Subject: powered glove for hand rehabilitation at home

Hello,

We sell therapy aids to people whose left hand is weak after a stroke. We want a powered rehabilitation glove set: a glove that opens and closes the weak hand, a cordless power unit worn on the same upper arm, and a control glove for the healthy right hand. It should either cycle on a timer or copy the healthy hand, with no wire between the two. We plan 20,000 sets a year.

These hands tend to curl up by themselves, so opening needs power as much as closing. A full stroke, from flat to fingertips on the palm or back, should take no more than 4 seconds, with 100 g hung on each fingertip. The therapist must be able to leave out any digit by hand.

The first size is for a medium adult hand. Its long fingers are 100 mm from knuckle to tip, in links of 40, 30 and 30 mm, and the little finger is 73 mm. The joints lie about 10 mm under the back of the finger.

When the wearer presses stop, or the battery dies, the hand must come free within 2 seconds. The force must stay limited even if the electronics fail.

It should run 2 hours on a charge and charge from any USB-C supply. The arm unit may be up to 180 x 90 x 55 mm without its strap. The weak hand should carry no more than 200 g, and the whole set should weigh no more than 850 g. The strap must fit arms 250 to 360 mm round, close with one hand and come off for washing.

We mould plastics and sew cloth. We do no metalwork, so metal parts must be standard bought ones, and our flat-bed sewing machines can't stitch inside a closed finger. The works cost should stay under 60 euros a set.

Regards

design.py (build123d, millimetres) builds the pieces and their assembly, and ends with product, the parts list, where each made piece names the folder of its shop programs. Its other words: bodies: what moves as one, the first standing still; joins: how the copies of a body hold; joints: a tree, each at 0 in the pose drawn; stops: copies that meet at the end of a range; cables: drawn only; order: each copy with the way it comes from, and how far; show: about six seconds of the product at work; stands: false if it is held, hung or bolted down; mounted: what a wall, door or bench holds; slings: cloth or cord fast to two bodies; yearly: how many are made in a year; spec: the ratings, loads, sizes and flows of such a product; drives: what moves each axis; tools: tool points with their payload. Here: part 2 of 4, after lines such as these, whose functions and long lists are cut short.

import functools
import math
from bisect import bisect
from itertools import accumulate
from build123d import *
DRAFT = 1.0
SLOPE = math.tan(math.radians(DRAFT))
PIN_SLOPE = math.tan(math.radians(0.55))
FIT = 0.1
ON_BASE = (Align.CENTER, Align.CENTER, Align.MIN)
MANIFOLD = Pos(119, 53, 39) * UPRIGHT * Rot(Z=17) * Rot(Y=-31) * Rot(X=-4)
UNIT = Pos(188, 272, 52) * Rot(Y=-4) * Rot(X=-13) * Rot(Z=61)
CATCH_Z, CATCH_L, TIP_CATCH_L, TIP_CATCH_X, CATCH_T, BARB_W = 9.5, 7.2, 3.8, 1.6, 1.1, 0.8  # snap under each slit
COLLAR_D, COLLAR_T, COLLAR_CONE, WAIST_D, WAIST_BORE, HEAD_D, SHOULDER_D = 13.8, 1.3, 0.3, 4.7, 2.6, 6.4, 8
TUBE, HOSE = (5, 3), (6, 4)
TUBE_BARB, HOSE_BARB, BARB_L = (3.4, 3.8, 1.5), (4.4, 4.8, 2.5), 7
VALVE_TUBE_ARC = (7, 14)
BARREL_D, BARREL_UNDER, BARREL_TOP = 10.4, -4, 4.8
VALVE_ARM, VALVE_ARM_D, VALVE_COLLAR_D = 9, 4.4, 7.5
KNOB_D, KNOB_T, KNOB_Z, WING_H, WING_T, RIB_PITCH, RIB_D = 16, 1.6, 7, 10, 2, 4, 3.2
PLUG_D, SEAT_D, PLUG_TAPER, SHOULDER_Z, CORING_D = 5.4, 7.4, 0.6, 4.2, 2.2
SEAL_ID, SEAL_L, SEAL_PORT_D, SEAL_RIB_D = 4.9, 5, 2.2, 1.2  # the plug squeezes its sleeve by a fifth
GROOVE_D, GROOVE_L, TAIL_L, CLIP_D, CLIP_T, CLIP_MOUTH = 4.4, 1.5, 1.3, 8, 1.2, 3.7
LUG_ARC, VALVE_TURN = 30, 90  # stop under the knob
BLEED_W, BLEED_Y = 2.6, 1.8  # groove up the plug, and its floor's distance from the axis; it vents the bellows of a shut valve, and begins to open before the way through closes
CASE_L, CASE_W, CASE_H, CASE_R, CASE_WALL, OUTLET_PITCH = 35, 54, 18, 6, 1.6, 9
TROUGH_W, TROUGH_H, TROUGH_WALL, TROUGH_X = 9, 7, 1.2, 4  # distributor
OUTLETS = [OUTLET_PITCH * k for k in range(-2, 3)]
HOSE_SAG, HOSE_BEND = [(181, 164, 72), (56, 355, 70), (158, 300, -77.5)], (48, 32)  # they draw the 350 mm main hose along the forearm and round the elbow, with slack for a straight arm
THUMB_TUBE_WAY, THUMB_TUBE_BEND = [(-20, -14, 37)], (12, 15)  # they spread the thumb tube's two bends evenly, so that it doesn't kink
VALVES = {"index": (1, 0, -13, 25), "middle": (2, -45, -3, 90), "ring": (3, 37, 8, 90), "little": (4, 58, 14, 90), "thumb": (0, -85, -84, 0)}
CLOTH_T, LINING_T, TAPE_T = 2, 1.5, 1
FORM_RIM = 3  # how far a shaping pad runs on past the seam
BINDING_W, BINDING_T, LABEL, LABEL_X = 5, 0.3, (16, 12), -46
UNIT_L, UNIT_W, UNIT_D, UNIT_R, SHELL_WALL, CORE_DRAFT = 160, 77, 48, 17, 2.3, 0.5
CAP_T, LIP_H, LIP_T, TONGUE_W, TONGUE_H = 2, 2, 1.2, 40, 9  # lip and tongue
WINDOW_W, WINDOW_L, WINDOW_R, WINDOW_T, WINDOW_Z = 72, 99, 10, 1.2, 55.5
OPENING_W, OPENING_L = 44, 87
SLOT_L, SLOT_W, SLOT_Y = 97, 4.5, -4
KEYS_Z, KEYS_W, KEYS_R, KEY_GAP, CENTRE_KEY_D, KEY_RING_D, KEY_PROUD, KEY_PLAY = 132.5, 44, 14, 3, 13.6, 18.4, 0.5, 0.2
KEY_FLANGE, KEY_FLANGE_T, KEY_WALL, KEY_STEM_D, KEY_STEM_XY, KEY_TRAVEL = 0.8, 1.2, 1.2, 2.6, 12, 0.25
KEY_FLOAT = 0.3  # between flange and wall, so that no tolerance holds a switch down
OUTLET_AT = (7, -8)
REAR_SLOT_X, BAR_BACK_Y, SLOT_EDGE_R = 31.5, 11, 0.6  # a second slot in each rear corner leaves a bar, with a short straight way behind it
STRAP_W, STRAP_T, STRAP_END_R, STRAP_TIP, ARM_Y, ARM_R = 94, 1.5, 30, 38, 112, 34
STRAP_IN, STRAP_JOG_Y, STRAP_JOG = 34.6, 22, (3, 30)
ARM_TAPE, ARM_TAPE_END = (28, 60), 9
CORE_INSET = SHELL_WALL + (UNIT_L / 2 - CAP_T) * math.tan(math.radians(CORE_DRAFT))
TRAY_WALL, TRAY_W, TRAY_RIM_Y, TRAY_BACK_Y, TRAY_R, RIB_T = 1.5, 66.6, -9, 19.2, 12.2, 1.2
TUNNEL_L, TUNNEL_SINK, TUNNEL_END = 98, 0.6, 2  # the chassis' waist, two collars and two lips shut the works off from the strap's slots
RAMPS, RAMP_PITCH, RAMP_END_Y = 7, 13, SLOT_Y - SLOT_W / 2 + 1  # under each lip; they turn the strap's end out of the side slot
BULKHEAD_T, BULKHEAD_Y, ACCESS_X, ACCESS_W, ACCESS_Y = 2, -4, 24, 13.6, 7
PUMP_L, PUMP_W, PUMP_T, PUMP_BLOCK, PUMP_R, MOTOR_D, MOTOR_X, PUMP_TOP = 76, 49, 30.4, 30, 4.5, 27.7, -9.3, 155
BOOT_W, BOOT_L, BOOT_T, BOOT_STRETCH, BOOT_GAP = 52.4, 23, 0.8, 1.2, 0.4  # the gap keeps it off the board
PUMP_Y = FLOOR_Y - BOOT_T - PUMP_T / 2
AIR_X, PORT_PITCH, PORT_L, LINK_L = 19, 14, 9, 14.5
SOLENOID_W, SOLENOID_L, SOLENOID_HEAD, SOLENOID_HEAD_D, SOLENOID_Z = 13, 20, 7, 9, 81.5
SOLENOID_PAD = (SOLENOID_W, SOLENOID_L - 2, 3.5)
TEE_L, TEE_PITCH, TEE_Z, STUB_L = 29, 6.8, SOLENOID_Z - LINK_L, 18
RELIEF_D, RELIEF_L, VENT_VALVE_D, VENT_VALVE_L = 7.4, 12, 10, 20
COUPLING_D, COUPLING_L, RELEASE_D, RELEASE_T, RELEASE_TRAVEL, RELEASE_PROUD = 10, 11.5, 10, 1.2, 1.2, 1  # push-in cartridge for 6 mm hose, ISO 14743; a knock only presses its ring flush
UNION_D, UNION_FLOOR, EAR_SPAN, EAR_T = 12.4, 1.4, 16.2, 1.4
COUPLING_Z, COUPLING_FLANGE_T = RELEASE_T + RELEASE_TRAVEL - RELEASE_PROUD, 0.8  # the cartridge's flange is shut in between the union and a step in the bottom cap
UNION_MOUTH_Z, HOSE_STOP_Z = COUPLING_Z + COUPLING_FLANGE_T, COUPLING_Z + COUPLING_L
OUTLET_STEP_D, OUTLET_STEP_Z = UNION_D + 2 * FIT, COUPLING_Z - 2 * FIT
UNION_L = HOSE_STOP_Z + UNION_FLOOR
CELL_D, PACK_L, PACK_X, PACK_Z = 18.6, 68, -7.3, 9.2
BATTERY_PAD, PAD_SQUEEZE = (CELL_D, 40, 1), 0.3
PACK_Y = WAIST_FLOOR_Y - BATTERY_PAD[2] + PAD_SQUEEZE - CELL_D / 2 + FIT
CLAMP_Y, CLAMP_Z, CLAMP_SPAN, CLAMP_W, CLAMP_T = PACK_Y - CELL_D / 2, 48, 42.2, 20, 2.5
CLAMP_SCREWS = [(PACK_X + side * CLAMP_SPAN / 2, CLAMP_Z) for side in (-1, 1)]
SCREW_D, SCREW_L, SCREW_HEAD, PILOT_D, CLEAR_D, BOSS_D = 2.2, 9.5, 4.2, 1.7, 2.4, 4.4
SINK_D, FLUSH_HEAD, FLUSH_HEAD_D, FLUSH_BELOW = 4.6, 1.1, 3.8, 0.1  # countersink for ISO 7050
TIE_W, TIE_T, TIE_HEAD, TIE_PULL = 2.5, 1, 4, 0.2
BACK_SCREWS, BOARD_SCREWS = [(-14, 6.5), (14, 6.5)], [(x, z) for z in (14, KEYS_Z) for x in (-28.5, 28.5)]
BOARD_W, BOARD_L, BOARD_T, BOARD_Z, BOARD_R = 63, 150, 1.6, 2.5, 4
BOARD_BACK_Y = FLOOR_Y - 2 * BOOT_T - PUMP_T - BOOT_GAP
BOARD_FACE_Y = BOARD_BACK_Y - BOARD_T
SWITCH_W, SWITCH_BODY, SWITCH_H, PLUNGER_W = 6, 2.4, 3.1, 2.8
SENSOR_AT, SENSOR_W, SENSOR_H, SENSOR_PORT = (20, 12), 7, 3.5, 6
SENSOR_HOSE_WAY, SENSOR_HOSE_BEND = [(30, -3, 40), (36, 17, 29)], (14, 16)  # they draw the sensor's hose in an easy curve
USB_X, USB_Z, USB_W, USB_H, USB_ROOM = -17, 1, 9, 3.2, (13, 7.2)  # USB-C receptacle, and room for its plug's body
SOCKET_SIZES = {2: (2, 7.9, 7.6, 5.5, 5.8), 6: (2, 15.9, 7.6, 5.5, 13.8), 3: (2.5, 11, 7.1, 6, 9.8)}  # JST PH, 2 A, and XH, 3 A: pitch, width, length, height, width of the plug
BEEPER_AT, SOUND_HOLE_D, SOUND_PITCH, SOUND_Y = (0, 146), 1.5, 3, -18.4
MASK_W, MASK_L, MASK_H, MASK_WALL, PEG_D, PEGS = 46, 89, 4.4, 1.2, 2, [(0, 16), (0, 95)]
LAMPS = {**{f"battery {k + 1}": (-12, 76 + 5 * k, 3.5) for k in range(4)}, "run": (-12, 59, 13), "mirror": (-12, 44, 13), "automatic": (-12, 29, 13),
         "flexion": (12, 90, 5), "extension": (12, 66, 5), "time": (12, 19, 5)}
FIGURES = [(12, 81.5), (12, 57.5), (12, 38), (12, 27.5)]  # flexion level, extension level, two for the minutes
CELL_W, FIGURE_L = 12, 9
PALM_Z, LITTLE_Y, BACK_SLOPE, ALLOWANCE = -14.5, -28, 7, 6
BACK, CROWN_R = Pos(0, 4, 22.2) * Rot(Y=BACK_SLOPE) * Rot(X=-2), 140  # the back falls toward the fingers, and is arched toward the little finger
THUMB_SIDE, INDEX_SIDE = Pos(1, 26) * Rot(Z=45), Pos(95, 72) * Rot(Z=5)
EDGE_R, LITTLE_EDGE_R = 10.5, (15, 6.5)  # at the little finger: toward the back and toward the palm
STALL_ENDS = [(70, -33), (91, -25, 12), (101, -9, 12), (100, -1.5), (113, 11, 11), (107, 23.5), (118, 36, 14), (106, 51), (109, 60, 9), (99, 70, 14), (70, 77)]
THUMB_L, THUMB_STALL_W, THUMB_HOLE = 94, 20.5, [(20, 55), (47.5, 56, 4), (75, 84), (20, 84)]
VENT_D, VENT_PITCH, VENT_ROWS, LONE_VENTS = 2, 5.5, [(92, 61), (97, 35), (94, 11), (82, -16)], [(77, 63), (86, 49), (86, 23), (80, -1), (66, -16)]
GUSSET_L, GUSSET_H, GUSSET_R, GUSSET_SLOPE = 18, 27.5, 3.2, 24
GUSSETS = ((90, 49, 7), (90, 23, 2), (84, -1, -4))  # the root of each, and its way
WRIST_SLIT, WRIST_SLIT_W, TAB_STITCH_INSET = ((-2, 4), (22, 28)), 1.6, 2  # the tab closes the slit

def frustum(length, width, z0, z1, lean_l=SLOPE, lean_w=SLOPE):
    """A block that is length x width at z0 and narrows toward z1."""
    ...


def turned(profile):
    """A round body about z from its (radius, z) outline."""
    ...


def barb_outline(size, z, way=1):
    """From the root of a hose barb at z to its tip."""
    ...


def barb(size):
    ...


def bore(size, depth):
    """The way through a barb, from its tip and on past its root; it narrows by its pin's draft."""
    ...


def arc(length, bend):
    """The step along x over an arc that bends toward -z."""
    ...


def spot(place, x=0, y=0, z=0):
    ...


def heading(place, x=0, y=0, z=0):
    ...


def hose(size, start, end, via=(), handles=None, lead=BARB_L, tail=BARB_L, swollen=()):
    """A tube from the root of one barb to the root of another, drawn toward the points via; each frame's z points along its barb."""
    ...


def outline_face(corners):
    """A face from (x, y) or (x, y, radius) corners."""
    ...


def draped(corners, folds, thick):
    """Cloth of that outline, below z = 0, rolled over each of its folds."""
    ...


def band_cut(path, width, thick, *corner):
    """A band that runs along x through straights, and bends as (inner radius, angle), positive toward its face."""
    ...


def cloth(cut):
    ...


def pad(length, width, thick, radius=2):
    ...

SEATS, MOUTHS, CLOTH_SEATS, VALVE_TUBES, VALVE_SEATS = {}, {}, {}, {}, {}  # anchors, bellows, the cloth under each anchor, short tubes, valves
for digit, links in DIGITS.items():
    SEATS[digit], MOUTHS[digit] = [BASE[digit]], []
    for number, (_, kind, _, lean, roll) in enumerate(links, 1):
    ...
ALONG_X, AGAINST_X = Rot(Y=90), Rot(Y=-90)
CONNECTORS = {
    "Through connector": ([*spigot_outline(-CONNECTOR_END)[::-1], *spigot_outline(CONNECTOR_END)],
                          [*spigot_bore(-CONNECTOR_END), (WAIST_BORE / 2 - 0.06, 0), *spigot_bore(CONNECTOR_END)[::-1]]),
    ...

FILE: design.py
def make_connector(name):
    outside, inside = CONNECTORS[name]
    with BuildPart() as connector:
        with BuildSketch(Plane.XZ):
            Polygon(*outside, *inside[::-1], align=None)
        revolve(axis=Axis.Z)
        middle, length = (TIP_CATCH_X, TIP_CATCH_L) if name == "Blind connector" else (0, CATCH_L)
        with BuildSketch(Plane.XY.offset(middle)):  # square between the prongs, so that it can't turn
            Rectangle(WAIST_D, WAIST_D)
            Circle(WAIST_D / 2 - 0.2, mode=Mode.SUBTRACT)
        extrude(amount=length / 2, both=True)
    return connector.part


# ======== Powered glove: valves, manifold and tubes ========

def tapered(diameter, z0, z1):
    """The outline, from z0 to z1, of a face of plug, sleeve or seat that has this diameter at the way through."""
    return [(diameter / 2 + z * math.tan(math.radians(PLUG_TAPER)), z) for z in (z0, z1)]


def sector(radius, start, angle, z0, z1):
    return Rot(Z=start) * Solid.make_cylinder(radius, z1 - z0, Plane.XY.offset(z0), angle)


def seal_ribs(top):
    """Two ribs keep the sleeve from turning with the plug."""
    return [Pos(0, side * SEAT_D / 2) * turned([(0, -SEAL_L / 2), *tapered(SEAL_RIB_D, -SEAL_L / 2, top), (0, top)]) for side in (-1, 1)]


def valve_ways():
    """The bore along both arms, and the seat for sleeve and plug."""
    tip, mouth = VALVE_ARM + BARB_L, TUBE_BARB[2] / 2
    way = turned([(0, -tip), (mouth, -tip), (mouth - tip * PIN_SLOPE, 0), (mouth, tip), (0, tip)])
    seat = turned([(0, BARREL_UNDER), *tapered(PLUG_D + 2 * FIT, BARREL_UNDER, -SEAL_L / 2), *tapered(SEAT_D, -SEAL_L / 2, KNOB_Z), (0, KNOB_Z)])
    return ALONG_X * way, Rot(Z=45) * seat + seal_ribs(KNOB_Z)


def make_valve_body():
    with BuildPart() as valve:
        add(turned([(0, BARREL_UNDER), (PLUG_D / 2 + 0.5, BARREL_UNDER), (BARREL_D / 2, BARREL_UNDER + FIT), (BARREL_D / 2, KNOB_Z), (0, KNOB_Z)]))
        arm = turned([(0, 0), (VALVE_ARM_D / 2, 0), (VALVE_ARM_D / 2, VALVE_ARM - 1.4), (VALVE_COLLAR_D / 2, VALVE_ARM - 1.3), (VALVE_COLLAR_D / 2, VALVE_ARM - FIT),
                      *barb_outline(TUBE_BARB, VALVE_ARM), (0, VALVE_ARM + BARB_L)])
        add([ALONG_X * arm, AGAINST_X * arm])
        add(sector(BARREL_D, -LUG_ARC / 2, VALVE_TURN + LUG_ARC, BARREL_TOP, KNOB_Z), mode=Mode.SUBTRACT)  # room for a quarter turn of the knob's lug
        add(valve_ways(), mode=Mode.SUBTRACT)
    return valve.part


def make_valve_seal():
    """A sleeve between plug and body; its bore is drawn as moulded, before the plug widens it."""
    ends = (-SEAL_L / 2, SEAL_L / 2)
    with BuildPart() as seal:
        with BuildSketch(Plane.XZ):
            Polygon(*tapered(SEAT_D, *ends), *tapered(SEAL_ID, *ends)[::-1], align=None)
        revolve(axis=Axis.Z)
        add(seal_ribs(SEAL_L / 2))
        Cylinder(SEAL_PORT_D / 2, BARREL_D, rotation=(0, 90, 0), mode=Mode.SUBTRACT)
    return seal.part


CLIP_Z = BARREL_UNDER - GROOVE_L


def knob_corings(more=0):
    """Blind holes that keep the tail and the shoulder from sinking; neither reaches the air."""
    hole = lambda z0, z1: turned([(0, z0), (CORING_D / 2 + (z1 - z0) * PIN_SLOPE, z0), (CORING_D / 2, z1), (0, z1)])
    return hole(CLIP_Z - TAIL_L - more, -2.2), Pos(0, 0, (SHOULDER_Z + KNOB_Z) / 2) * ALONG_X * hole(-SEAT_D / 2 - more, 1.5)


def make_valve_knob():
    top, tail = KNOB_Z + KNOB_T, CLIP_Z - TAIL_L
    with BuildPart() as knob:
        with BuildSketch(Plane.XZ):
            Polygon((0, tail), (GROOVE_D / 2, tail), *tapered(PLUG_D, tail + 0.8, CLIP_Z), (GROOVE_D / 2, CLIP_Z), (GROOVE_D / 2, BARREL_UNDER), *tapered(PLUG_D, BARREL_UNDER, SHOULDER_Z),
                    *tapered(SEAT_D - 2 * FIT, SHOULDER_Z, KNOB_Z), (KNOB_D / 2, KNOB_Z), (KNOB_D / 2, top - 0.5), (KNOB_D / 2 - 0.5, top), (0, top), align=None)
        revolve(axis=Axis.Z)
        add(frustum(KNOB_D - 1.4, WING_T, top, top + WING_H, 2 * SLOPE))  # the wing lies along the way through the plug
        fillet(knob.edges().filter_by(Axis.Y).group_by(Axis.Z)[-1], 2)
        with Locations(*[(k * RIB_PITCH, 0, top) for k in (-1, 0, 1)]):
            Cone(RIB_D / 2, WING_T / 2 + 0.1, WING_H - 1, align=ON_BASE)
        add(sector(BARREL_D / 2, -LUG_ARC / 2, LUG_ARC, BARREL_TOP + 2 * FIT, KNOB_Z))
        Cylinder(TUBE_BARB[2] / 2 + FIT, BARREL_D, rotation=(0, 90, 0), mode=Mode.SUBTRACT)
        add(knob_corings(), mode=Mode.SUBTRACT)
        with Locations((0, -BLEED_Y, -SEAL_PORT_D / 2)):  # when the valve is shut, it leads from the bellows' port to the gap under the knob
            Box(BLEED_W, PLUG_D, KNOB_Z + SEAL_PORT_D / 2, align=(Align.CENTER, Align.MAX, Align.MIN), mode=Mode.SUBTRACT)
    return knob.part


def make_valve_clip():
    """Pushed into the plug's groove from the side."""
    with BuildPart() as clip:
        with BuildSketch():
            Circle(CLIP_D / 2)
            Circle(GROOVE_D / 2 + FIT / 2, mode=Mode.SUBTRACT)
            Polygon((0, -CLIP_MOUTH / 2), (GROOVE_D / 2, -CLIP_MOUTH / 2), (CLIP_D / 2, -PLUG_D / 2), (CLIP_D / 2, PLUG_D / 2), (GROOVE_D / 2, CLIP_MOUTH / 2), (0, CLIP_MOUTH / 2),
                    align=None, mode=Mode.SUBTRACT)
        extrude(amount=CLIP_T)
    return clip.part


def make_valve_tube():
    end = Pos(BARB_L) * arc(*VALVE_TUBE_ARC) * Pos(BARB_L) * AGAINST_X
    return hose(TUBE, ALONG_X, end, swollen=[end])


# The manifold's pieces lie along z, which points to the fingers.
CASE_SEAT = MANIFOLD * Plane.YZ.location
CASE_DRAFT = math.tan(math.radians(CORE_DRAFT))
CASE_MOUTH_Z, TROUGH_LID_Z = CASE_WALL - CASE_L / 2, TROUGH_X - TROUGH_H - TROUGH_WALL


def case_outline(inset, z):
    inset += (z - CASE_MOUTH_Z) * CASE_DRAFT
    with BuildSketch(Plane.XY.offset(z)) as outline:
        RectangleRounded(CASE_W - 2 * inset, CASE_H - 2 * inset, CASE_R - inset)
    return outline.sketch


def make_manifold_case():
    with BuildPart() as case:
        extrude(case_outline(0, CASE_MOUTH_Z), CASE_L - CASE_WALL, taper=CORE_DRAFT)
        fillet(case.faces().sort_by(Axis.Z)[-1].edges(), CASE_WALL)
        extrude(case_outline(CASE_WALL, CASE_MOUTH_Z), CASE_L - 2 * CASE_WALL, taper=CORE_DRAFT, mode=Mode.SUBTRACT)
        for x in (-1.5 * OUTLET_PITCH, 1.5 * OUTLET_PITCH):  # ribs on which the distributor stands
            add(Pos(x) * frustum(RIB_T + 0.2, CASE_H - CASE_WALL, CASE_L / 2 - CASE_WALL, TROUGH_X, CASE_DRAFT, 0))
        with Locations(*[(x, 0, CASE_L / 2) for x in OUTLETS]):
            Hole(TUBE[0] / 2 + 2 * FIT, 2 * CASE_WALL)
    return case.part


def make_manifold_lid():
    with BuildPart() as lid:
        extrude(case_outline(0, CASE_MOUTH_Z), -CASE_WALL)
        fillet(lid.faces().sort_by(Axis.Z)[0].edges(), 1.2)
        extrude(case_outline(CASE_WALL + FIT / 2, CASE_MOUTH_Z), LIP_H, taper=CORE_DRAFT)
        extrude(case_outline(CASE_WALL + LIP_T, CASE_MOUTH_Z), LIP_H, mode=Mode.SUBTRACT)
        for x in (-1.5 * OUTLET_PITCH, 1.5 * OUTLET_PITCH):  # ribs that hold the distributor down
            add(Pos(x) * frustum(RIB_T + 0.2, TROUGH_W, CASE_MOUTH_Z, TROUGH_LID_Z, CASE_DRAFT, CASE_DRAFT))
        Hole(HOSE[0] / 2 + 2 * FIT)
    return lid.part


def trough(length, size, places):
    """An air chamber, open toward -z, with a row of barbs on its top at z = 0."""
    with BuildPart() as chamber:
        with BuildSketch(Plane.XY.offset(-TROUGH_H)):
            SlotOverall(length, TROUGH_W)
        extrude(amount=TROUGH_H, taper=DRAFT)
        with BuildSketch(Plane.XY.offset(-TROUGH_H)):
            SlotOverall(length - 2 * TROUGH_WALL, TROUGH_W - 2 * TROUGH_WALL)
        extrude(amount=TROUGH_H - TROUGH_WALL, taper=DRAFT, mode=Mode.SUBTRACT)
        with Locations(*[(x, 0) for x in places]):
            add(barb(size))
            add(bore(size, BARB_L + 2 * TROUGH_WALL), mode=Mode.SUBTRACT)
    return chamber.part


def trough_lid(length, width, radius, trough_l, barbs):
    """Welded under a chamber, in which its lip locates it; barbs: (x, size), pointing to -z."""
    with BuildPart() as lid:
        with BuildSketch():
            RectangleRounded(length, width, radius)
        extrude(amount=-TROUGH_WALL)
        with BuildSketch():
            SlotOverall(trough_l - 2 * (TROUGH_WALL + FIT / 2), TROUGH_W - 2 * (TROUGH_WALL + FIT / 2))
            SlotOverall(trough_l - 2 * (TROUGH_WALL + RIB_T + FIT / 2), TROUGH_W - 2 * (TROUGH_WALL + RIB_T + FIT / 2), mode=Mode.SUBTRACT)
        extrude(amount=1)
        for x, size in barbs:
            with Locations(Pos(x, 0, -TROUGH_WALL) * Rot(X=180)):
                add(barb(size))
                add(bore(size, BARB_L + 2 * TROUGH_WALL), mode=Mode.SUBTRACT)
    return lid.part


DISTRIBUTOR_L = 4 * OUTLET_PITCH + TROUGH_W


def make_distributor():
    return trough(DISTRIBUTOR_L, TUBE_BARB, OUTLETS)


def make_distributor_lid():
    inset = CASE_WALL + 3 * FIT
    return trough_lid(CASE_W - 2 * inset, CASE_H - 2 * inset, CASE_R - inset, DISTRIBUTOR_L, [(0, HOSE_BARB)])


def make_feed_tube(digit):
    x, valve = OUTLETS[VALVES[digit][0]], CASE_SEAT.inverse() * VALVE_SEATS[digit] * Pos(-VALVE_ARM) * AGAINST_X
    via, handles = (THUMB_TUBE_WAY, THUMB_TUBE_BEND) if digit == "thumb" else ((), None)
    return hose(TUBE, Pos(x, 0, TROUGH_X), valve, via, handles, lead=CASE_L / 2 - TROUGH_X - 1, swollen=[valve])


INLET_SEAT = Pos(0, 0, TROUGH_LID_Z) * Rot(X=180)


def make_main_hose():
    local = CASE_SEAT.inverse()
    return hose(HOSE, INLET_SEAT, local * UNIT * Pos(*OUTLET_AT, HOSE_STOP_Z) * Rot(X=180), [spot(local, *point) for point in HOSE_SAG], HOSE_BEND, BARB_L + 5, tail=HOSE_STOP_Z + 3)


# ======== Pump unit ========

FACE = Plane.XZ.offset(UNIT_D / 2)  # x across, y along the unit, z out of its face
TOWARD_ARM = Rot(X=-90)


def unit_outline(inset, z):
    with BuildSketch(Plane.XY.offset(z)) as outline:
        RectangleRounded(UNIT_W - 2 * inset, UNIT_D - 2 * inset, UNIT_R - inset)
    return outline.sketch


def sleeve_room(end):
    """Half of the sleeve's inside, which narrows from that end (0 or 1) to the middle."""
    with BuildPart() as room:
        extrude(unit_outline(SHELL_WALL, UNIT_L - CAP_T if end else CAP_T), UNIT_L / 2 - CAP_T, dir=(0, 0, -1 if end else 1), taper=CORE_DRAFT)
    return room.part


def window_skin(depth, grow):
    """The part of the face, and of both its corners, that the window takes."""
    with BuildPart() as skin:
        extrude(unit_outline(-grow, 0), UNIT_L)
        extrude(unit_outline(depth, 0), UNIT_L, mode=Mode.SUBTRACT)
        with BuildSketch(Plane.XZ):
            with Locations((0, WINDOW_Z)):
                RectangleRounded(WINDOW_W + 2 * grow, WINDOW_L + 2 * grow, WINDOW_R + grow)
        extrude(amount=UNIT_D, mode=Mode.INTERSECT)
    return skin.part


def key_outline(centre, grow=0.0):
    """The round middle key, or the quarter between +x and +y."""
    with BuildSketch() as outline:
        if centre:
            Circle(CENTRE_KEY_D / 2 + grow)
        else:
            RectangleRounded(KEYS_W + 2 * grow, KEYS_W + 2 * grow, KEYS_R + grow)
            with Locations((KEY_GAP / 2 - grow, KEY_GAP / 2 - grow)):
                Rectangle(KEYS_W, KEYS_W, align=Align.MIN, mode=Mode.INTERSECT)
            Circle(KEY_RING_D / 2 - grow, mode=Mode.SUBTRACT)
            fillet(outline.vertices().filter_by(lambda v: min(v.X, v.Y) < KEY_GAP / 2 - grow + FIT), max(0.8 + grow, 0.3))
    return outline.sketch


KEY_SEATS = [FACE.location * Pos(0, KEYS_Z) * Rot(Z=turn) for turn in (0, 0, 90, 180, 270)]


def make_sleeve():
    with BuildPart() as sleeve:
        extrude(unit_outline(0, CAP_T), UNIT_L - 2 * CAP_T)
        add([sleeve_room(0), sleeve_room(1)], mode=Mode.SUBTRACT)
        add(window_skin(WINDOW_T + FIT, 1.5 * FIT), mode=Mode.SUBTRACT)
        with BuildSketch(FACE):
            with Locations((0, WINDOW_Z)):
                RectangleRounded(OPENING_W, OPENING_L, 3)
        extrude(amount=-2 * SHELL_WALL, mode=Mode.SUBTRACT)
        for number, seat in enumerate(KEY_SEATS):
            extrude(seat * key_outline(number == 0, KEY_PLAY), -2 * SHELL_WALL, mode=Mode.SUBTRACT)
        with BuildSketch(Plane.YZ):  # strap slots; the pump breathes through them, past the chassis' collars
            with Locations((SLOT_Y, UNIT_L / 2)):
                SlotOverall(SLOT_L, SLOT_W, rotation=90)
        extrude(amount=UNIT_W, both=True, mode=Mode.SUBTRACT)
        fillet([edge for flank in sleeve.faces().filter_by(Plane.YZ) for slot in flank.inner_wires() for edge in slot.edges()], SLOT_EDGE_R)
        with BuildSketch(Plane.XZ.offset(-BAR_BACK_Y)):
            with Locations((0, UNIT_L / 2)), GridLocations(UNIT_W, 0, 2, 1):
                RectangleRounded(UNIT_W - 2 * REAR_SLOT_X, SLOT_L, 1.5)
        extrude(amount=-UNIT_R, taper=-DRAFT, mode=Mode.SUBTRACT)
        with Locations(*[Pos(x, UNIT_D / 2, z) * TOWARD_ARM for x, z in BACK_SCREWS]):
            CounterSinkHole(CLEAR_D / 2, SINK_D / 2, 2 * SHELL_WALL, 90)
    return sleeve.part


def make_window():
    with BuildPart() as window:
        add(window_skin(WINDOW_T, 0))
    return window.part


KEY_BACK = CORE_INSET + KEY_FLOAT - (KEYS_Z - KEYS_W / 2 - KEY_FLANGE - UNIT_L / 2) * math.tan(math.radians(CORE_DRAFT))
KEY_REACH = UNIT_D / 2 + BOARD_FACE_Y - SWITCH_H


def key(centre):
    stem = (0, 0) if centre else (KEY_STEM_XY, KEY_STEM_XY)
    with BuildPart() as cap:
        extrude(Pos(0, 0, -KEY_BACK) * key_outline(centre), KEY_BACK + KEY_PROUD, taper=DRAFT)
        fillet(cap.faces().sort_by(Axis.Z)[-1].edges(), 0.5)
        extrude(Pos(0, 0, -KEY_BACK) * key_outline(centre, KEY_FLANGE), -KEY_FLANGE_T)
        if centre:  # two ears between the flanges of the other keys stop it turning
            with Locations((0, 0, -KEY_BACK)):
                Box(KEY_RING_D + 4, KEY_GAP - 2 * (KEY_FLANGE + FIT), KEY_FLANGE_T, align=(Align.CENTER, Align.CENTER, Align.MAX))
        extrude(Pos(0, 0, -KEY_BACK - KEY_FLANGE_T) * key_outline(centre, -KEY_WALL), KEY_BACK + KEY_FLANGE_T + KEY_PROUD - KEY_WALL, taper=DRAFT, mode=Mode.SUBTRACT)
        with Locations((*stem, -KEY_REACH)):
            Cone(KEY_STEM_D / 2 - 0.1, KEY_STEM_D / 2, KEY_REACH, align=ON_BASE)
    return cap.part


def make_key():
    return key(False)


def make_start_key():
    return key(True)


def cap():
    """An end cap with its outside in z = 0: a lip all round, and a tongue that lies behind the chassis."""
    with BuildPart() as end:
        extrude(unit_outline(0, 0), CAP_T)
        fillet(end.faces().sort_by(Axis.Z)[0].edges(), 1.5)
        extrude(unit_outline(SHELL_WALL + FIT, CAP_T), LIP_H)
        extrude(unit_outline(SHELL_WALL + FIT + LIP_T, CAP_T), LIP_H, mode=Mode.SUBTRACT)
        behind = UNIT_D / 2 - SHELL_WALL - FIT / 2
        add(Pos(0, (behind + TRAY_BACK_Y) / 2) * frustum(TONGUE_W, behind - TRAY_BACK_Y, CAP_T, CAP_T + TONGUE_H, SLOPE, SLOPE / 2))
    return end.part


USB_Y = BOARD_BACK_Y + USB_H / 2
NOTCH_W, NOTCH_Y = 12, -4  # in the chassis' top wall, for the top cap's rib


def make_bottom_cap():
    with BuildPart() as end:
        add(cap())
        with Locations((*OUTLET_AT, OUTLET_STEP_Z)):
            Hole(RELEASE_D / 2 + 2 * FIT)
            Cone(OUTLET_STEP_D / 2, OUTLET_STEP_D / 2 + CAP_T * SLOPE, CAP_T, align=ON_BASE, mode=Mode.SUBTRACT)
        with BuildSketch():  # charging socket
            with Locations((USB_X, USB_Y)):
                SlotOverall(USB_W + 4 * FIT, USB_H + 4 * FIT)
        extrude(amount=CAP_T, mode=Mode.SUBTRACT)
        with BuildSketch():
            with Locations((USB_X, USB_Y)):
                RectangleRounded(*USB_ROOM, 1.5)
        extrude(amount=USB_Z, taper=DRAFT, mode=Mode.SUBTRACT)
        with Locations(*[Pos(x, UNIT_D / 2, z) * TOWARD_ARM for x, z in BACK_SCREWS]):
            Hole(CLEAR_D / 2, 3 * SHELL_WALL)
    return end.part


def make_top_cap():
    with BuildPart() as end:
        add(cap())
        with Locations((0, NOTCH_Y - FIT, CAP_T)):
            Box(NOTCH_W - 4 * FIT, TRAY_WALL, TRAY_WALL + 0.5, align=(Align.CENTER, Align.MAX, Align.MIN))
        with Locations((BEEPER_AT[0], SOUND_Y)), GridLocations(SOUND_PITCH, 0, 3, 1):  # for the beeper
            Hole(SOUND_HOLE_D / 2)
    return end.part


# The chassis is built on its back: x across, y along the unit, z toward the face.
TRAY_SEAT = Plane.XZ.offset(-TRAY_BACK_Y).location
TRAY_H, POST_H = TRAY_BACK_Y - TRAY_RIM_Y, TRAY_BACK_Y - BOARD_BACK_Y
UNION_BED_Y, CROSS_WALL_Z = OUTLET_AT[1] + UNION_D / 2 + FIT, PACK_Z - 0.8


def tray_block(width, length, back, radius, above=0):
    """It narrows from the rim to the back, where its long edges are round."""
    with BuildPart() as block:
        add(Pos(0, UNIT_L / 2) * frustum(width + 2 * above * SLOPE, length + 2 * above * SLOPE, TRAY_H + above, back))
        fillet(block.faces().sort_by(Axis.Z)[0].edges().filter_by(Axis.Y), radius)
    return block.part


def tray_form(wall, above=0):
    """The outside, with the strap's way round its waist, or with a wall the room in it."""
    inset = lambda by: tray_block(TRAY_W - 2 * by, UNIT_L - 2 * (CAP_T + FIT + by), by, TRAY_R - by, above)
    with BuildPart() as form:
        add(inset(wall))
        if not wall:
            add(tray_block(UNIT_W - 2 * (CORE_INSET + 3 * FIT), TUNNEL_L + 2 * TUNNEL_END, TRAY_BACK_Y - UNIT_D / 2 + CORE_INSET + FIT, UNIT_R - CORE_INSET))
        way = Pos(0, UNIT_L / 2) * frustum(UNIT_W, TUNNEL_L + 2 * wall + 0.5, -SHELL_WALL, TRAY_H + above + 1 if wall else TRAY_H - TRAY_WALL, 0, PIN_SLOPE)
        add(way - inset(wall + TUNNEL_SINK), mode=Mode.SUBTRACT)
    return form.part


def tray_notches():
    """At the elbow end one takes the union and one lets a finger and a tie reach the sensor; the other end's takes the top cap's rib."""
    notches = ((OUTLET_AT[0], CAP_T, UNION_D + 3 * FIT, UNION_BED_Y), (ACCESS_X, CAP_T, ACCESS_W, ACCESS_Y), (0, UNIT_L - CAP_T, NOTCH_W, NOTCH_Y))
    return [Pos(x, z) * frustum(width, 3 * TRAY_WALL, TRAY_H, TRAY_BACK_Y - y) for x, z, width, y in notches]


POSTS = [*((x, z, POST_H) for x, z in BOARD_SCREWS), *((x, z, TRAY_BACK_Y - CLAMP_Y) for x, z in CLAMP_SCREWS)]

def make_chassis():
    depth = lambda y: TRAY_BACK_Y - y
    rib = lambda x, z, length, width, y: Pos(x, z) * frustum(length + 0.3, width + 0.3, 0.5, depth(y), SLOPE / 2, SLOPE / 2)
    across = lambda x0, x1, z, width, y: rib((x0 + x1) / 2, z, x1 - x0, width, y)
    lengthwise = lambda x, z0, z1, y: rib(x, (z0 + z1) / 2, TRAY_WALL if y == TRAY_RIM_Y else RIB_T, z1 - z0, y)
    wall, spine = TRAY_W / 2, AIR_X - SOLENOID_W / 2 - 0.8
    bulkhead, cradle, tee = PACK_Z + PACK_L + BULKHEAD_T / 2 + 0.2, PUMP_TOP - PUMP_BLOCK - BULKHEAD_T / 2 - 0.2, TEE_Z - TROUGH_H - TROUGH_WALL - 0.8
    with BuildPart() as tray:
        add(tray_form(0))
        add(tray_form(TRAY_WALL, 1), mode=Mode.SUBTRACT)
        add(tray_notches(), mode=Mode.SUBTRACT)
        with BuildPart(mode=Mode.PRIVATE) as inside:
            add(across(-wall, spine, cradle, BULKHEAD_T, TRAY_RIM_Y + 1))  # the pump's block bears on this cradle in a fall
            with BuildSketch(Plane.XZ.offset(-cradle)):
                with Locations((MOTOR_X, depth(PUMP_Y))):
                    Circle(MOTOR_D / 2 + 3 * FIT)
                    Trapezoid(MOTOR_D * (1 + 2 * SLOPE) + 6 * FIT, MOTOR_D, 90 + DRAFT, align=(Align.CENTER, Align.MIN))
            extrude(amount=BULKHEAD_T, both=True, mode=Mode.SUBTRACT)
            add(across(-wall, spine, bulkhead, BULKHEAD_T, BULKHEAD_Y))  # between motor and cells
            add(rib(spine, (bulkhead + cradle) / 2, RIB_T, cradle - bulkhead + BULKHEAD_T, BULKHEAD_Y))
            add(rib(2 * AIR_X - spine, SOLENOID_Z + SOLENOID_L / 2, RIB_T, SOLENOID_L - 6, BULKHEAD_Y))
            # End wall, cross wall and two cheeks make a box round the union's ears; a keel beside the cells takes its push and pull into the floor.
            left, right = (OUTLET_AT[0] + side * (EAR_SPAN / 2 + TRAY_WALL / 2 + FIT) for side in (-1, 1))
            add([across(PACK_X - CELL_D + 2, left, CROSS_WALL_Z, RIB_T, PACK_Y - 6), across(left - RIB_T / 2, right + RIB_T / 2, CROSS_WALL_Z, RIB_T, TRAY_RIM_Y)])
            add([lengthwise(x, CAP_T, CROSS_WALL_Z, y) for x, y in ((PACK_X - CELL_D + 5, PACK_Y - 5), (left, TRAY_RIM_Y), (OUTLET_AT[0], UNION_BED_Y), (right, TRAY_RIM_Y))])
            add(lengthwise(PACK_X + CELL_D + 0.9, CROSS_WALL_Z, bulkhead, UNION_BED_Y))
            add(Pos(OUTLET_AT[0], CROSS_WALL_Z) * frustum(UNION_D + 3 * FIT, 3 * TRAY_WALL, TRAY_H, depth(UNION_BED_Y)), mode=Mode.SUBTRACT)
            add([rib(x, (CAP_T + z) / 2, BOSS_D - 0.8, z - CAP_T, depth(SCREW_L - 2.5)) for x, z in BACK_SCREWS])
            add([across(PACK_X + CELL_D + 0.5, AIR_X - 3, tee, RIB_T, PUMP_Y - 2), across(AIR_X + 3, wall, tee, RIB_T, PUMP_Y - 2)])  # they back the tee against its hoses' thrust
            add(rib(AIR_X + VENT_VALVE_D / 2 + 0.9, tee - STUB_L - 4, RIB_T, VENT_VALVE_L / 2, PUMP_Y + 7))  # beside the vent valve
            add(rib(PACK_X - CELL_D - 0.9, PACK_Z + PACK_L / 2 + 6, RIB_T, PACK_L / 2, PACK_Y - 2))  # with the keel, the battery's pocket
            for side in (-1, 1):  # pockets for the solenoids and the pump
                add(rib(AIR_X, SOLENOID_Z + SOLENOID_L / 2 + side * 4, SOLENOID_W, RIB_T, PUMP_Y + PORT_PITCH))
                add(rib(side * (BOOT_W + RIB_T + 0.3) / 2, PUMP_TOP - PUMP_BLOCK / 2 + 6, RIB_T, PUMP_BLOCK / 2, PUMP_Y))
                add([rib(side * (BOOT_W + TRAY_W + RIB_T) / 4, PUMP_TOP - z, (TRAY_W - BOOT_W - RIB_T) / 2, RIB_T, PUMP_Y + 1) for z in (5, 13)])  # webs that take the pump's knocks to the wall
            with Locations(*[(x, z, 0.5) for x, z in BACK_SCREWS]):
                Cone(BOSS_D / 2 + 0.15, BOSS_D / 2, SCREW_L - 2.5, align=ON_BASE)
            for x, z, high in POSTS:
                with Locations((x, z, 0.5)):
                    Cone(BOSS_D / 2 + 0.35, BOSS_D / 2, high - 0.5, align=ON_BASE)
                if abs(x) > AIR_X:  # joined to the wall
                    add(rib(x + math.copysign(2.6, x), z, 4, BOSS_D - 0.6, max(TRAY_RIM_Y, depth(high) + 1)))
        add(inside.part & tray_form(TRAY_WALL / 2, POST_H))
        root, lip, slot = TRAY_W / 2 - TRAY_WALL, UNIT_W / 2 - CORE_INSET - 5 * FIT, depth(RAMP_END_Y)
        with BuildSketch(Plane.XZ, mode=Mode.PRIVATE) as ramps:
            Polygon((root, slot - lip + root), (lip, slot), (lip, TRAY_H - FIT), (root, TRAY_H - FIT), align=None)
            mirror(about=Plane.YZ)
        pair = extrude(ramps.sketch, RIB_T, both=True, mode=Mode.PRIVATE) & frustum(UNIT_W, RIB_T + 0.2, TRAY_H, 0)
        with Locations((0, UNIT_L / 2)), GridLocations(0, RAMP_PITCH, 1, RAMPS):
            add(pair)
        for x, z, high in POSTS:
            with Locations((x, z, high)):
                Cone((PILOT_D - SCREW_L * PIN_SLOPE) / 2, (PILOT_D + SCREW_L * PIN_SLOPE) / 2, SCREW_L - 0.5, align=(Align.CENTER, Align.CENTER, Align.MAX), mode=Mode.SUBTRACT)
            with Locations((x, z, 0)):  # cored from behind
                Cone(1.55, 1.3, high - SCREW_L - 0.8, align=ON_BASE, mode=Mode.SUBTRACT)
        with Locations(*[(x, z, 0) for x, z in BACK_SCREWS]):
            Hole(PILOT_D / 2)
    return tray.part


def make_battery_clamp():
    """It holds the cells down on their pad."""
    end = CLAMP_SPAN / 2 + BOSS_D / 2 + 2 * FIT
    half = [(CELL_D / 2 + 2, -CLAMP_W / 2), (end, -BOSS_D), (end, BOSS_D), (CELL_D / 2 + 2, CLAMP_W / 2)]
    with BuildPart() as clamp:
        with BuildSketch() as outline:
            Polygon(*half, *((-x, -y) for x, y in half), align=None)
            fillet(outline.vertices(), 2)
        extrude(amount=CLAMP_T, taper=DRAFT)
        with GridLocations(CLAMP_SPAN, 0, 2, 1):
            Hole(CLEAR_D / 2)
    return clamp.part


def union_bore():
    """The cartridge's seat, 0.1 tight and with a lead-in, and the way through the barb."""
    seat, mouth = (COUPLING_D - FIT) / 2, HOSE_BARB[2] / 2
    return [(seat + 0.3, UNION_MOUTH_Z), (seat, UNION_MOUTH_Z + 0.6), (seat, HOSE_STOP_Z), (mouth - (UNION_FLOOR + BARB_L) * PIN_SLOPE, HOSE_STOP_Z), (mouth, UNION_L + BARB_L)]


EARS_Z = (CAP_T + TRAY_WALL + 2.5 * FIT + EAR_T / 2, CROSS_WALL_Z - RIB_T / 2 - FIT / 2 - EAR_T / 2)


def make_outlet_union():
    """A cup for the coupling, with a barb behind it. One pair of ears bears on the chassis' end wall, the other on its cross wall."""
    rim = UNION_D / 2
    with BuildPart() as union:
        with BuildSketch(Plane.XZ):
            Polygon((0, UNION_MOUTH_Z), (rim, UNION_MOUTH_Z), (rim, UNION_L - FIT), *barb_outline(HOSE_BARB, UNION_L), (0, UNION_L + BARB_L), align=None)
        revolve(axis=Axis.Z)
        with Locations(*[Pos(0, 0, z) * Rot(X=turn) for z in EARS_Z for turn in (-90, 90)]):
            add(frustum(EAR_SPAN, EAR_T, 0, rim - 2 * FIT))
        add(turned([(0, UNION_MOUTH_Z), *union_bore(), (0, UNION_L + BARB_L)]), mode=Mode.SUBTRACT)
    return union.part


def make_hose_coupling():
    """It grips and seals the hose that is pushed in, and lets it go when its ring is pressed."""
    stem, ring = HOSE[0] / 2 + 1, RELEASE_T - RELEASE_PROUD
    with BuildPart() as coupling:
        with BuildSketch(Plane.XZ):
            Polygon((0, -RELEASE_PROUD), (RELEASE_D / 2, -RELEASE_PROUD), (RELEASE_D / 2, ring), (stem, ring), (stem, COUPLING_Z), (UNION_D / 2, COUPLING_Z),
                    (UNION_D / 2, UNION_MOUTH_Z), (COUPLING_D / 2, UNION_MOUTH_Z), (COUPLING_D / 2, HOSE_STOP_Z), (0, HOSE_STOP_Z), align=None)
        revolve(axis=Axis.Z)
        Hole(HOSE[0] / 2 - FIT / 2)
        chamfer(coupling.edges().filter_by(GeomType.CIRCLE).group_by(Axis.Z)[0], 0.4)
    return coupling.part


def make_pump():
    """Its origin lies in the middle of the pump block's far end."""
    tail = PUMP_L - PUMP_BLOCK - 3
    with BuildPart() as pump:
        with BuildSketch():
            RectangleRounded(PUMP_W, PUMP_T, PUMP_R)
        extrude(amount=-PUMP_BLOCK)
        for x in (7, 13):  # joints of crank housing, diaphragm plate and head
            with Locations((x, 0, -PUMP_BLOCK / 2)):
                add(Solid.make_box(0.6, PUMP_W, PUMP_W, Plane((0, -PUMP_W / 2, -PUMP_W / 2)))
                    - Solid.make_box(0.6, PUMP_T - 1, PUMP_BLOCK - 1, Plane((0, 0.5 - PUMP_T / 2, 0.5 - PUMP_BLOCK / 2))), mode=Mode.SUBTRACT)
        with Locations(Pos(MOTOR_X, 0, -PUMP_BLOCK) * Rot(X=180)):
            add(turned([(0, 0), (MOTOR_D / 2, 0), (MOTOR_D / 2, tail - 1), (MOTOR_D / 2 - 1, tail), (4, tail), (4, tail + 2), (0, tail + 2)]))
            with Locations((-8, 9, tail), (8, 9, tail)):
                Box(2.8, 0.5, 3, align=ON_BASE)
        with Locations(*[Pos(AIR_X, side * PORT_PITCH / 2, -PUMP_BLOCK) * Rot(X=180) for side in (-1, 1)]):
            add(turned([(0, 0), (3.5, 0), (3.5, PORT_L - BARB_L), *barb_outline(HOSE_BARB, PORT_L - BARB_L), (0, PORT_L)]))
            with Locations((0, 0, PORT_L)):
                Hole(1.5, PORT_L + 4)
    return pump.part


def make_pump_boot():
    """The pump's shock mount, drawn as moulded, before the block stretches it to its full width."""
    with BuildPart() as boot:
        with BuildSketch(Plane.XY.offset(-BOOT_L)):
            RectangleRounded(BOOT_W - BOOT_STRETCH, PUMP_T + 2 * BOOT_T, PUMP_R + 2 * BOOT_T)
            RectangleRounded(PUMP_W - 8, PUMP_T - 8, 2, mode=Mode.SUBTRACT)
        extrude(amount=BOOT_L + BOOT_T)
        with BuildSketch():
            RectangleRounded(PUMP_W - BOOT_STRETCH, PUMP_T, PUMP_R)
        extrude(amount=-BOOT_L, mode=Mode.SUBTRACT)
    return boot.part


SOLENOID_TOP = SOLENOID_L + SOLENOID_HEAD
VENT_PORT_AT = Pos(SOLENOID_HEAD_D / 2 + 1, 0, SOLENOID_L + SOLENOID_HEAD / 2) * ALONG_X


def make_solenoid():
    """Pump port on the head, glove port at the tail, room port at the side."""
    with BuildPart() as solenoid:
        Box(SOLENOID_W, PORT_PITCH, SOLENOID_L, align=ON_BASE)
        with Locations((0, 0, 1)):  # the coil in its open frame
            Box(SOLENOID_W - 2, PORT_PITCH, SOLENOID_L - 2, align=ON_BASE, mode=Mode.SUBTRACT)
            Cylinder(SOLENOID_W / 2 - 1.2, SOLENOID_L - 2, align=ON_BASE)
        with Locations((0, 0, SOLENOID_L)):
            Cylinder(SOLENOID_HEAD_D / 2, SOLENOID_HEAD, align=ON_BASE)
        with Locations(Pos(0, 0, SOLENOID_TOP), Rot(X=180)):
            add(barb(HOSE_BARB))
        with Locations(VENT_PORT_AT):
            Cylinder(TUBE_BARB[0] / 2, 8)
            Cylinder(1, SOLENOID_HEAD_D + 2, mode=Mode.SUBTRACT)
        Hole(1)
    return solenoid.part


def make_intake_filter():
    with BuildPart() as filter_cap:
        Cylinder(3.3, 6.2, align=ON_BASE)
        Cylinder(TUBE_BARB[0] / 2 - FIT, 4.5, align=ON_BASE, mode=Mode.SUBTRACT)
    return filter_cap.part


def make_solenoid_pad():
    return pad(*SOLENOID_PAD)


def make_battery_pad():
    return pad(*BATTERY_PAD)


def straight_hose(size, length):
    with BuildPart() as link:
        Cylinder(size[0] / 2, length, align=ON_BASE)
        Hole(size[1] / 2)
    return link.part


def make_link_hose():
    return straight_hose(HOSE, LINK_L)


def make_stub_hose():
    return straight_hose(TUBE, STUB_L)


# The tee lies across the unit's depth: both solenoids' glove ports on top; outlet, relief valve, sensor and vent valve below.
TEE_SEAT = Pos(AIR_X, PUMP_Y, TEE_Z) * Rot(Z=90)
TEE_BARBS = {name: ((k - 1.5) * TEE_PITCH, TUBE_BARB if k else HOSE_BARB) for k, name in enumerate(("outlet", "relief", "sensor", "vent"))}
TEE_PORTS = {name: TEE_SEAT * Pos(x, 0, -TROUGH_H - TROUGH_WALL) * Rot(X=180) for name, (x, _) in TEE_BARBS.items()}
SENSOR_SEAT = Pos(SENSOR_AT[0], BOARD_BACK_Y, SENSOR_AT[1]) * TOWARD_ARM


def make_air_tee():
    return trough(TEE_L, HOSE_BARB, (-PORT_PITCH / 2, PORT_PITCH / 2))


def make_air_tee_lid():
    return trough_lid(TEE_L, TROUGH_W, TROUGH_W / 2 - FIT, TEE_L, TEE_BARBS.values())


def make_outlet_hose():
    return hose(HOSE, TEE_PORTS["outlet"], Pos(*OUTLET_AT, UNION_L))


def make_sensor_hose():
    return hose(TUBE, TEE_PORTS["sensor"], SENSOR_SEAT * Pos(0, 0, SENSOR_H), SENSOR_HOSE_WAY, SENSOR_HOSE_BEND, tail=SENSOR_PORT)


def make_relief_valve():
    with BuildPart() as relief:
        add(turned([(0, 0), (RELIEF_D / 2, 0), (RELIEF_D / 2, RELIEF_L - 1), (RELIEF_D / 2 - 0.6, RELIEF_L), (0, RELIEF_L)]))
        add(Rot(X=180) * (barb(TUBE_BARB) - bore(TUBE_BARB, BARB_L)))
        with Locations((0, 0, RELIEF_L)):
            Hole(1, 2)
    return relief.part


def make_vent_valve():
    """Open without current: it lets the glove's air out, or the room's air in."""
    with BuildPart() as vent:
        Cylinder(VENT_VALVE_D / 2, VENT_VALVE_L, align=ON_BASE)
        chamfer(vent.edges().filter_by(GeomType.CIRCLE), 0.5)
        add(Rot(X=180) * barb(TUBE_BARB))
        Hole(TUBE_BARB[2] / 2)
    return vent.part


def make_pressure_sensor():
    with BuildPart() as sensor:
        Box(SENSOR_W, SENSOR_W, SENSOR_H, align=ON_BASE)
        with Locations((0, 0, SENSOR_H)):
            Cylinder(TUBE[1] / 2 + 0.15, SENSOR_PORT, align=ON_BASE)
            Cylinder(0.6, SENSOR_PORT, align=ON_BASE, mode=Mode.SUBTRACT)
    return sensor.part


def make_battery():
    with BuildPart() as pack:
        with Locations((-CELL_D / 2 + FIT, 0), (CELL_D / 2 - FIT, 0)):
            Cylinder(CELL_D / 2, PACK_L, align=ON_BASE)
        with Locations((0, 0, 2)):  # the sleeve, over the protection board between the cells
            Box(CELL_D, CELL_D - 2 * FIT, PACK_L - 4, align=ON_BASE)
    return pack.part


# The board lies in its own frame: x across, y along the unit, z toward the face.
BOARD_SEAT = Plane.XZ.offset(-BOARD_BACK_Y).location


def make_main_board():
    with BuildPart() as board:
        with BuildSketch():
            with Locations((0, BOARD_Z + BOARD_L / 2)):
                RectangleRounded(BOARD_W, BOARD_L, BOARD_R)
        extrude(amount=BOARD_T)
        with Locations(*BOARD_SCREWS):
            Hole(CLEAR_D / 2)
        with Locations(*PEGS):
            Hole(PEG_D / 2)
    return board.part


def make_light_mask():
    cells = [(x, z, length) for x, z, length in LAMPS.values()] + [(x, z, FIGURE_L) for x, z in FIGURES]
    with BuildPart() as mask:
        with BuildSketch():
            with Locations((0, WINDOW_Z)):
                RectangleRounded(MASK_W, MASK_L, 3)
        extrude(amount=MASK_H, taper=DRAFT)
        with BuildSketch():
            with Locations((0, WINDOW_Z)):
                RectangleRounded(MASK_W - 2 * MASK_WALL, MASK_L - 2 * MASK_WALL, 3 - MASK_WALL)
        extrude(amount=MASK_H - 1.4, taper=DRAFT, mode=Mode.SUBTRACT)
        for x, z, length in cells:  # a well round each lamp and figure
            add(Pos(x, z) * frustum(CELL_W + 2 * MASK_WALL + FIT, length + 2 * MASK_WALL + FIT, MASK_H - 1, 0))
        for x, z, length in cells:
            add(Pos(x, z) * frustum(CELL_W, length, 0, MASK_H), mode=Mode.SUBTRACT)
        with Locations(*PEGS):
            Cone(PEG_D / 2 + 0.4, PEG_D / 2 + 0.5, MASK_H - 1, align=ON_BASE)
            Cylinder(PEG_D / 2 - FIT / 2, BOARD_T, align=(Align.CENTER, Align.CENTER, Align.MAX))
    return mask.part


def make_switch_body():
    with BuildPart() as switch:
        Box(SWITCH_W, SWITCH_W, SWITCH_BODY, align=ON_BASE)
        with Locations((0, 0, SWITCH_BODY)):
            Box(PLUNGER_W + FIT, PLUNGER_W + FIT, 2.4, mode=Mode.SUBTRACT)
    return switch.part


def make_switch_plunger():
    with BuildPart() as plunger:
        with Locations((0, 0, SWITCH_BODY - 1.2 + KEY_TRAVEL)):
            Box(PLUNGER_W, PLUNGER_W, SWITCH_H - SWITCH_BODY + 1.2 - KEY_TRAVEL, align=ON_BASE)
    return plunger.part


def make_usb_socket():
    with BuildPart() as socket:
        with BuildSketch():
            SlotOverall(USB_W, USB_H)
        extrude(amount=7.3)
        with BuildSketch():
            SlotOverall(USB_W - 0.6, USB_H - 0.6)
            Rectangle(6.7, 0.7, mode=Mode.SUBTRACT)
        extrude(amount=6.2, mode=Mode.SUBTRACT)
    return socket.part


def plug_outline(ways, grow=0.0):
    """A plug's section, with the rib that keys it."""
    *_, height, width = SOCKET_SIZES[ways]
    with BuildSketch() as outline:
        with Locations((0, height / 2 - 0.3)):
            Rectangle(width + 2 * grow, 3.2 + 2 * grow)
        with Locations((0, height / 2 + 1.4)):
            Rectangle(1.4 + 2 * grow, 1.4 + 2 * grow)
    return outline.sketch


def make_socket(ways):
    _, width, length, height, _ = SOCKET_SIZES[ways]
    with BuildPart() as socket:
        Box(width, height, length, align=(Align.CENTER, Align.MIN, Align.MAX))
        extrude(plug_outline(ways, -0.02), -5, mode=Mode.SUBTRACT)
    return socket.part


def make_plug(ways):
    with BuildPart() as plug:
        extrude(Pos(0, 0, -5) * plug_outline(ways), 7)
    return plug.part


def make_screw():
    """Pan head tapping screw."""
    with BuildPart() as screw:
        with BuildSketch(Plane.XZ):
            Polygon((0, -SCREW_L), (0.2, -SCREW_L), (SCREW_D / 2, 1.8 - SCREW_L), (SCREW_D / 2, 0), (SCREW_HEAD / 2, 0), (SCREW_HEAD / 2, 1), (1.4, 1.8), (0, 1.8), align=None)
        revolve(axis=Axis.Z)
        with Locations(Pos(0, 0, 1.8), Pos(0, 0, 1.8) * Rot(Z=90)):
            Box(2.2, 0.5, 1.8, mode=Mode.SUBTRACT)
    return screw.part


def make_flush_screw():
    """Countersunk tapping screw with a flat end; its origin lies on top of its head."""
    with BuildPart() as screw:
        with BuildSketch(Plane.XZ):
            Polygon((0, -SCREW_L), (PILOT_D / 2 - FIT, -SCREW_L), (SCREW_D / 2, 0.8 - SCREW_L), (SCREW_D / 2, -FLUSH_HEAD), (FLUSH_HEAD_D / 2, (FLUSH_HEAD_D - SCREW_D) / 2 - FLUSH_HEAD),
                    (FLUSH_HEAD_D / 2, 0), (0, 0), align=None)
        revolve(axis=Axis.Z)
        with Locations(Location(), Rot(Z=90)):
            Box(1.9, 0.5, 1.6, mode=Mode.SUBTRACT)
    return screw.part


def make_tie(size):
    """A cable tie, drawn as it is pulled into its hose."""
    radius = size[0] / 2 - TIE_PULL
    with BuildPart() as tie:
        Cylinder(radius + TIE_T, TIE_W)
        with Locations((radius + TIE_T / 2, 0)):
            Box(TIE_HEAD, TIE_HEAD, TIE_HEAD, align=(Align.MIN, Align.CENTER, Align.CENTER))
        Hole(radius)
    return tie.part


STRAP_OUT, STRAP_TURN_Y = UNIT_W / 2 + BINDING_T + FIT, SLOT_Y + SLOT_W / 2 + 0.9
STRAP_TURN_R, ARM_CORNER_Y, TAIL_R = (STRAP_OUT - STRAP_IN) / 2, ARM_Y - ARM_R, ARM_R + STRAP_T + TAPE_T
JOG_SHIFT, JOG_ANGLE, JOG_R = STRAP_OUT - STRAP_IN - TAPE_T, math.radians(STRAP_JOG[1]), STRAP_JOG[0] + STRAP_T / 2
JOG_RUN = (JOG_SHIFT - 2 * JOG_R * (1 - math.cos(JOG_ANGLE))) / math.sin(JOG_ANGLE)
STRAP_ROOT_Y = STRAP_JOG_Y + 2 * JOG_R * math.sin(JOG_ANGLE) + JOG_RUN * math.cos(JOG_ANGLE) + STRAP_TIP


def strap_seat(x, y):
    return Location(Plane((x, y, UNIT_L / 2), x_dir=(0, 1, 0), z_dir=(-1, 0, 0)))


STRAP_SEAT = strap_seat(-STRAP_OUT - 2 * STRAP_T - TAPE_T, ARM_CORNER_Y - STRAP_TIP)
ARM_TAPE_SEATS = [STRAP_SEAT * Pos(ARM_TAPE_END + ARM_TAPE[0] / 2, 0, -STRAP_T - TAPE_T), strap_seat(TAPE_T - STRAP_OUT, STRAP_ROOT_Y - ARM_TAPE_END - ARM_TAPE[0] / 2)]


def arm_strap_cut():
    """From the tail's tip: round the arm to the far bar, behind it, back round the arm to the near bar, and behind that to the root's hook tape."""
    side, across, (jog_r, jog) = ARM_CORNER_Y - STRAP_TURN_Y, 2 * (STRAP_OUT - ARM_R), STRAP_JOG
    tail = [STRAP_TIP, (TAIL_R, -90), across - STRAP_T - TAPE_T, (TAIL_R, -90), side, (STRAP_TURN_R, -180)]
    arm = [side, (ARM_R, 90), across - 2 * STRAP_TURN_R - STRAP_T, (ARM_R, 90), side, (STRAP_TURN_R, 180)]
    root = [STRAP_JOG_Y - STRAP_TURN_Y, (jog_r, jog), JOG_RUN, (jog_r, -jog), STRAP_TIP]
    return band_cut([*tail, *arm, *root], STRAP_W, STRAP_T, STRAP_END_R)


def make_arm_strap():
    return cloth(arm_strap_cut())


def make_arm_hook_tape():
    return pad(*ARM_TAPE, TAPE_T)


def strap_envelope(wider, thicker):
    corners, folds, thick = arm_strap_cut()
    corners = [(x + (wider if x else -wider), y + math.copysign(1, y) * wider, radius + wider) for x, y, radius in corners]
    return Pos(0, 0, thicker) * draped(corners, [(start, angle, radius - thicker, width) for start, angle, radius, width in folds], thick + 2 * thicker)


def make_strap_binding():
    """Tape that is folded over the strap's edge, all round."""
    with BuildPart() as binding:
        add(strap_envelope(BINDING_T, BINDING_T))
        add(strap_envelope(-BINDING_W, 2 * BINDING_T), mode=Mode.SUBTRACT)
        add(strap_envelope(0, 0), mode=Mode.SUBTRACT)
    return binding.part


# ======== Control glove ========

def web(inset):
    """Where the thumb's side of the hand meets the index finger's."""
    return Axis(spot(THUMB_SIDE, y=-inset), heading(THUMB_SIDE, 1)).intersect(Axis(spot(INDEX_SIDE, y=-inset), heading(INDEX_SIDE, 1)))


@functools.cache
def hand_form():
    """The glove's outside, run on past the wrist and the stalls' ends. All its faces are flat or rolled one way."""
    reach, wrist, index = max(x for x, *_ in STALL_ENDS), spot(THUMB_SIDE, -FORM_RIM), spot(INDEX_SIDE, ALLOWANCE)
    with BuildPart() as hand:
        with BuildSketch(Plane.XY.offset(PALM_Z)):
            Polygon((wrist.X, LITTLE_Y), (index.X, LITTLE_Y), (reach, LITTLE_Y + 2 * EDGE_R), (reach + ALLOWANCE, index.Y - 2 * EDGE_R), index, web(0), wrist, align=None)
        extrude(amount=CROWN_R)
        with BuildSketch(Plane(BACK * Plane.YZ.location)):
            with Locations((0, -CROWN_R)):
                Circle(CROWN_R)
                Rectangle(CROWN_R, CROWN_R, align=Align.MIN)
        extrude(amount=2 * reach, both=True, mode=Mode.INTERSECT)
        walls = lambda *sides: [face for face in hand.faces().filter_by(GeomType.PLANE) if any(face.normal_at().dot(side) > 0.999 for side in sides)]
        for level, radius in zip((-1, 0), LITTLE_EDGE_R):
            fillet(walls(Vector(0, -1))[0].edges().sort_by(Axis.Z)[level], radius)
            fillet([wall.edges().sort_by(Axis.Z)[level] for wall in walls(heading(THUMB_SIDE, y=1), heading(INDEX_SIDE, y=1))], EDGE_R)
    return hand.part.solid()


def on_back(x, y):
    """The point of the control glove's back over x, y, and its normal."""
    return max(hand_form().find_intersection_points(Axis((x, y, 0), (0, 0, 1))), key=lambda hit: hit[0].Z)


def prism(corners, low=-CROWN_R, high=CROWN_R):
    return Pos(0, 0, low) * Solid.extrude(outline_face(corners), (0, 0, high - low))


def control_plan():
    return prism([(0, STALL_ENDS[0][1]), *STALL_ENDS, (0, STALL_ENDS[-1][1])])


THUMB_TOP, THUMB_MIDDLE = Plane(BACK).offset(-LINING_T), THUMB_SIDE * Pos(0, -LINING_T - THUMB_STALL_W / 2)


def thumb_form():
    """It lies inside the back's edge, and goes on along it."""
    with BuildPart() as thumb:
        with BuildSketch(Plane(THUMB_MIDDLE).offset(PALM_Z + LINING_T)):
            Rectangle(THUMB_L, THUMB_STALL_W, align=(Align.MIN, Align.CENTER))
        extrude(amount=CROWN_R)
        split(bisect_by=THUMB_TOP, keep=Keep.BOTTOM)
        fillet(thumb.edges().sort_by(SortBy.LENGTH)[-4:], EDGE_R - LINING_T)
    return thumb.part.solid()


def gusset_form():
    """The gap between two fingers; its round root slopes toward the palm."""
    with BuildPart() as gap:
        with BuildSketch(Plane(Rot(Y=-GUSSET_SLOPE))):
            SlotOverall(3 * GUSSET_L, 2 * GUSSET_R, align=(Align.MIN, Align.CENTER))
        extrude(amount=2 * GUSSET_H, both=True)
    return gap.part.solid()


def gusset_seats():
    return [Pos(x, y, (on_back(x, y)[0].Z + PALM_Z - LINING_T + GUSSET_H) / 2) * Rot(Z=turn) for x, y, turn in GUSSETS]


def trimmed(faces, within, *holes):
    """The largest piece of a surface that lies within one body and outside the others."""
    surface = Compound(Shell(faces).intersect(within).faces())
    for hole in holes:
        surface = Compound(surface.cut(hole).faces())
    return Shell(max(Face.sew_faces(surface.faces()), key=lambda group: sum(face.area for face in group)))


def control_back_face():
    """It goes round both edges of the hand, and on under the palm by its seam allowance."""
    lap, little = EDGE_R + ALLOWANCE, LITTLE_Y + LITTLE_EDGE_R[1] + ALLOWANCE
    dart = (web(lap) + heading(INDEX_SIDE, 1) * ALLOWANCE, web(EDGE_R), web(lap) - heading(THUMB_SIDE, 1) * ALLOWANCE)
    edge = [tuple(point)[:2] for point in (spot(INDEX_SIDE, 2 * lap, -lap), *dart, spot(THUMB_SIDE, -2 * lap, -lap))]
    window = prism([(edge[-1][0], little), (edge[0][0], little), *edge], high=PALM_Z + FIT)
    vents = [on_back(x, y) for x, y in (*LONE_VENTS, *((x + k * VENT_PITCH, y) for x, y in VENT_ROWS for k in range(3)))]
    punches = Compound([Solid.make_cylinder(VENT_D / 2, 2, Plane(point - normal, z_dir=normal)) for point, normal in vents])
    slit = Solid.extrude(Face(Wire(Edge.make_line(*WRIST_SLIT)).offset_2d(WRIST_SLIT_W / 2)), (0, 0, CROWN_R))
    return trimmed(hand_form().faces(), control_plan(), window, prism(THUMB_HOLE), thumb_form(), slit, punches, *(seat * gusset_form() for seat in gusset_seats()))


def control_palm_face():
    return trimmed(hand_form().faces().sort_by(Axis.Z)[:1], control_plan(), *(seat * gusset_form() for seat in gusset_seats())).translate((0, 0, -LINING_T))
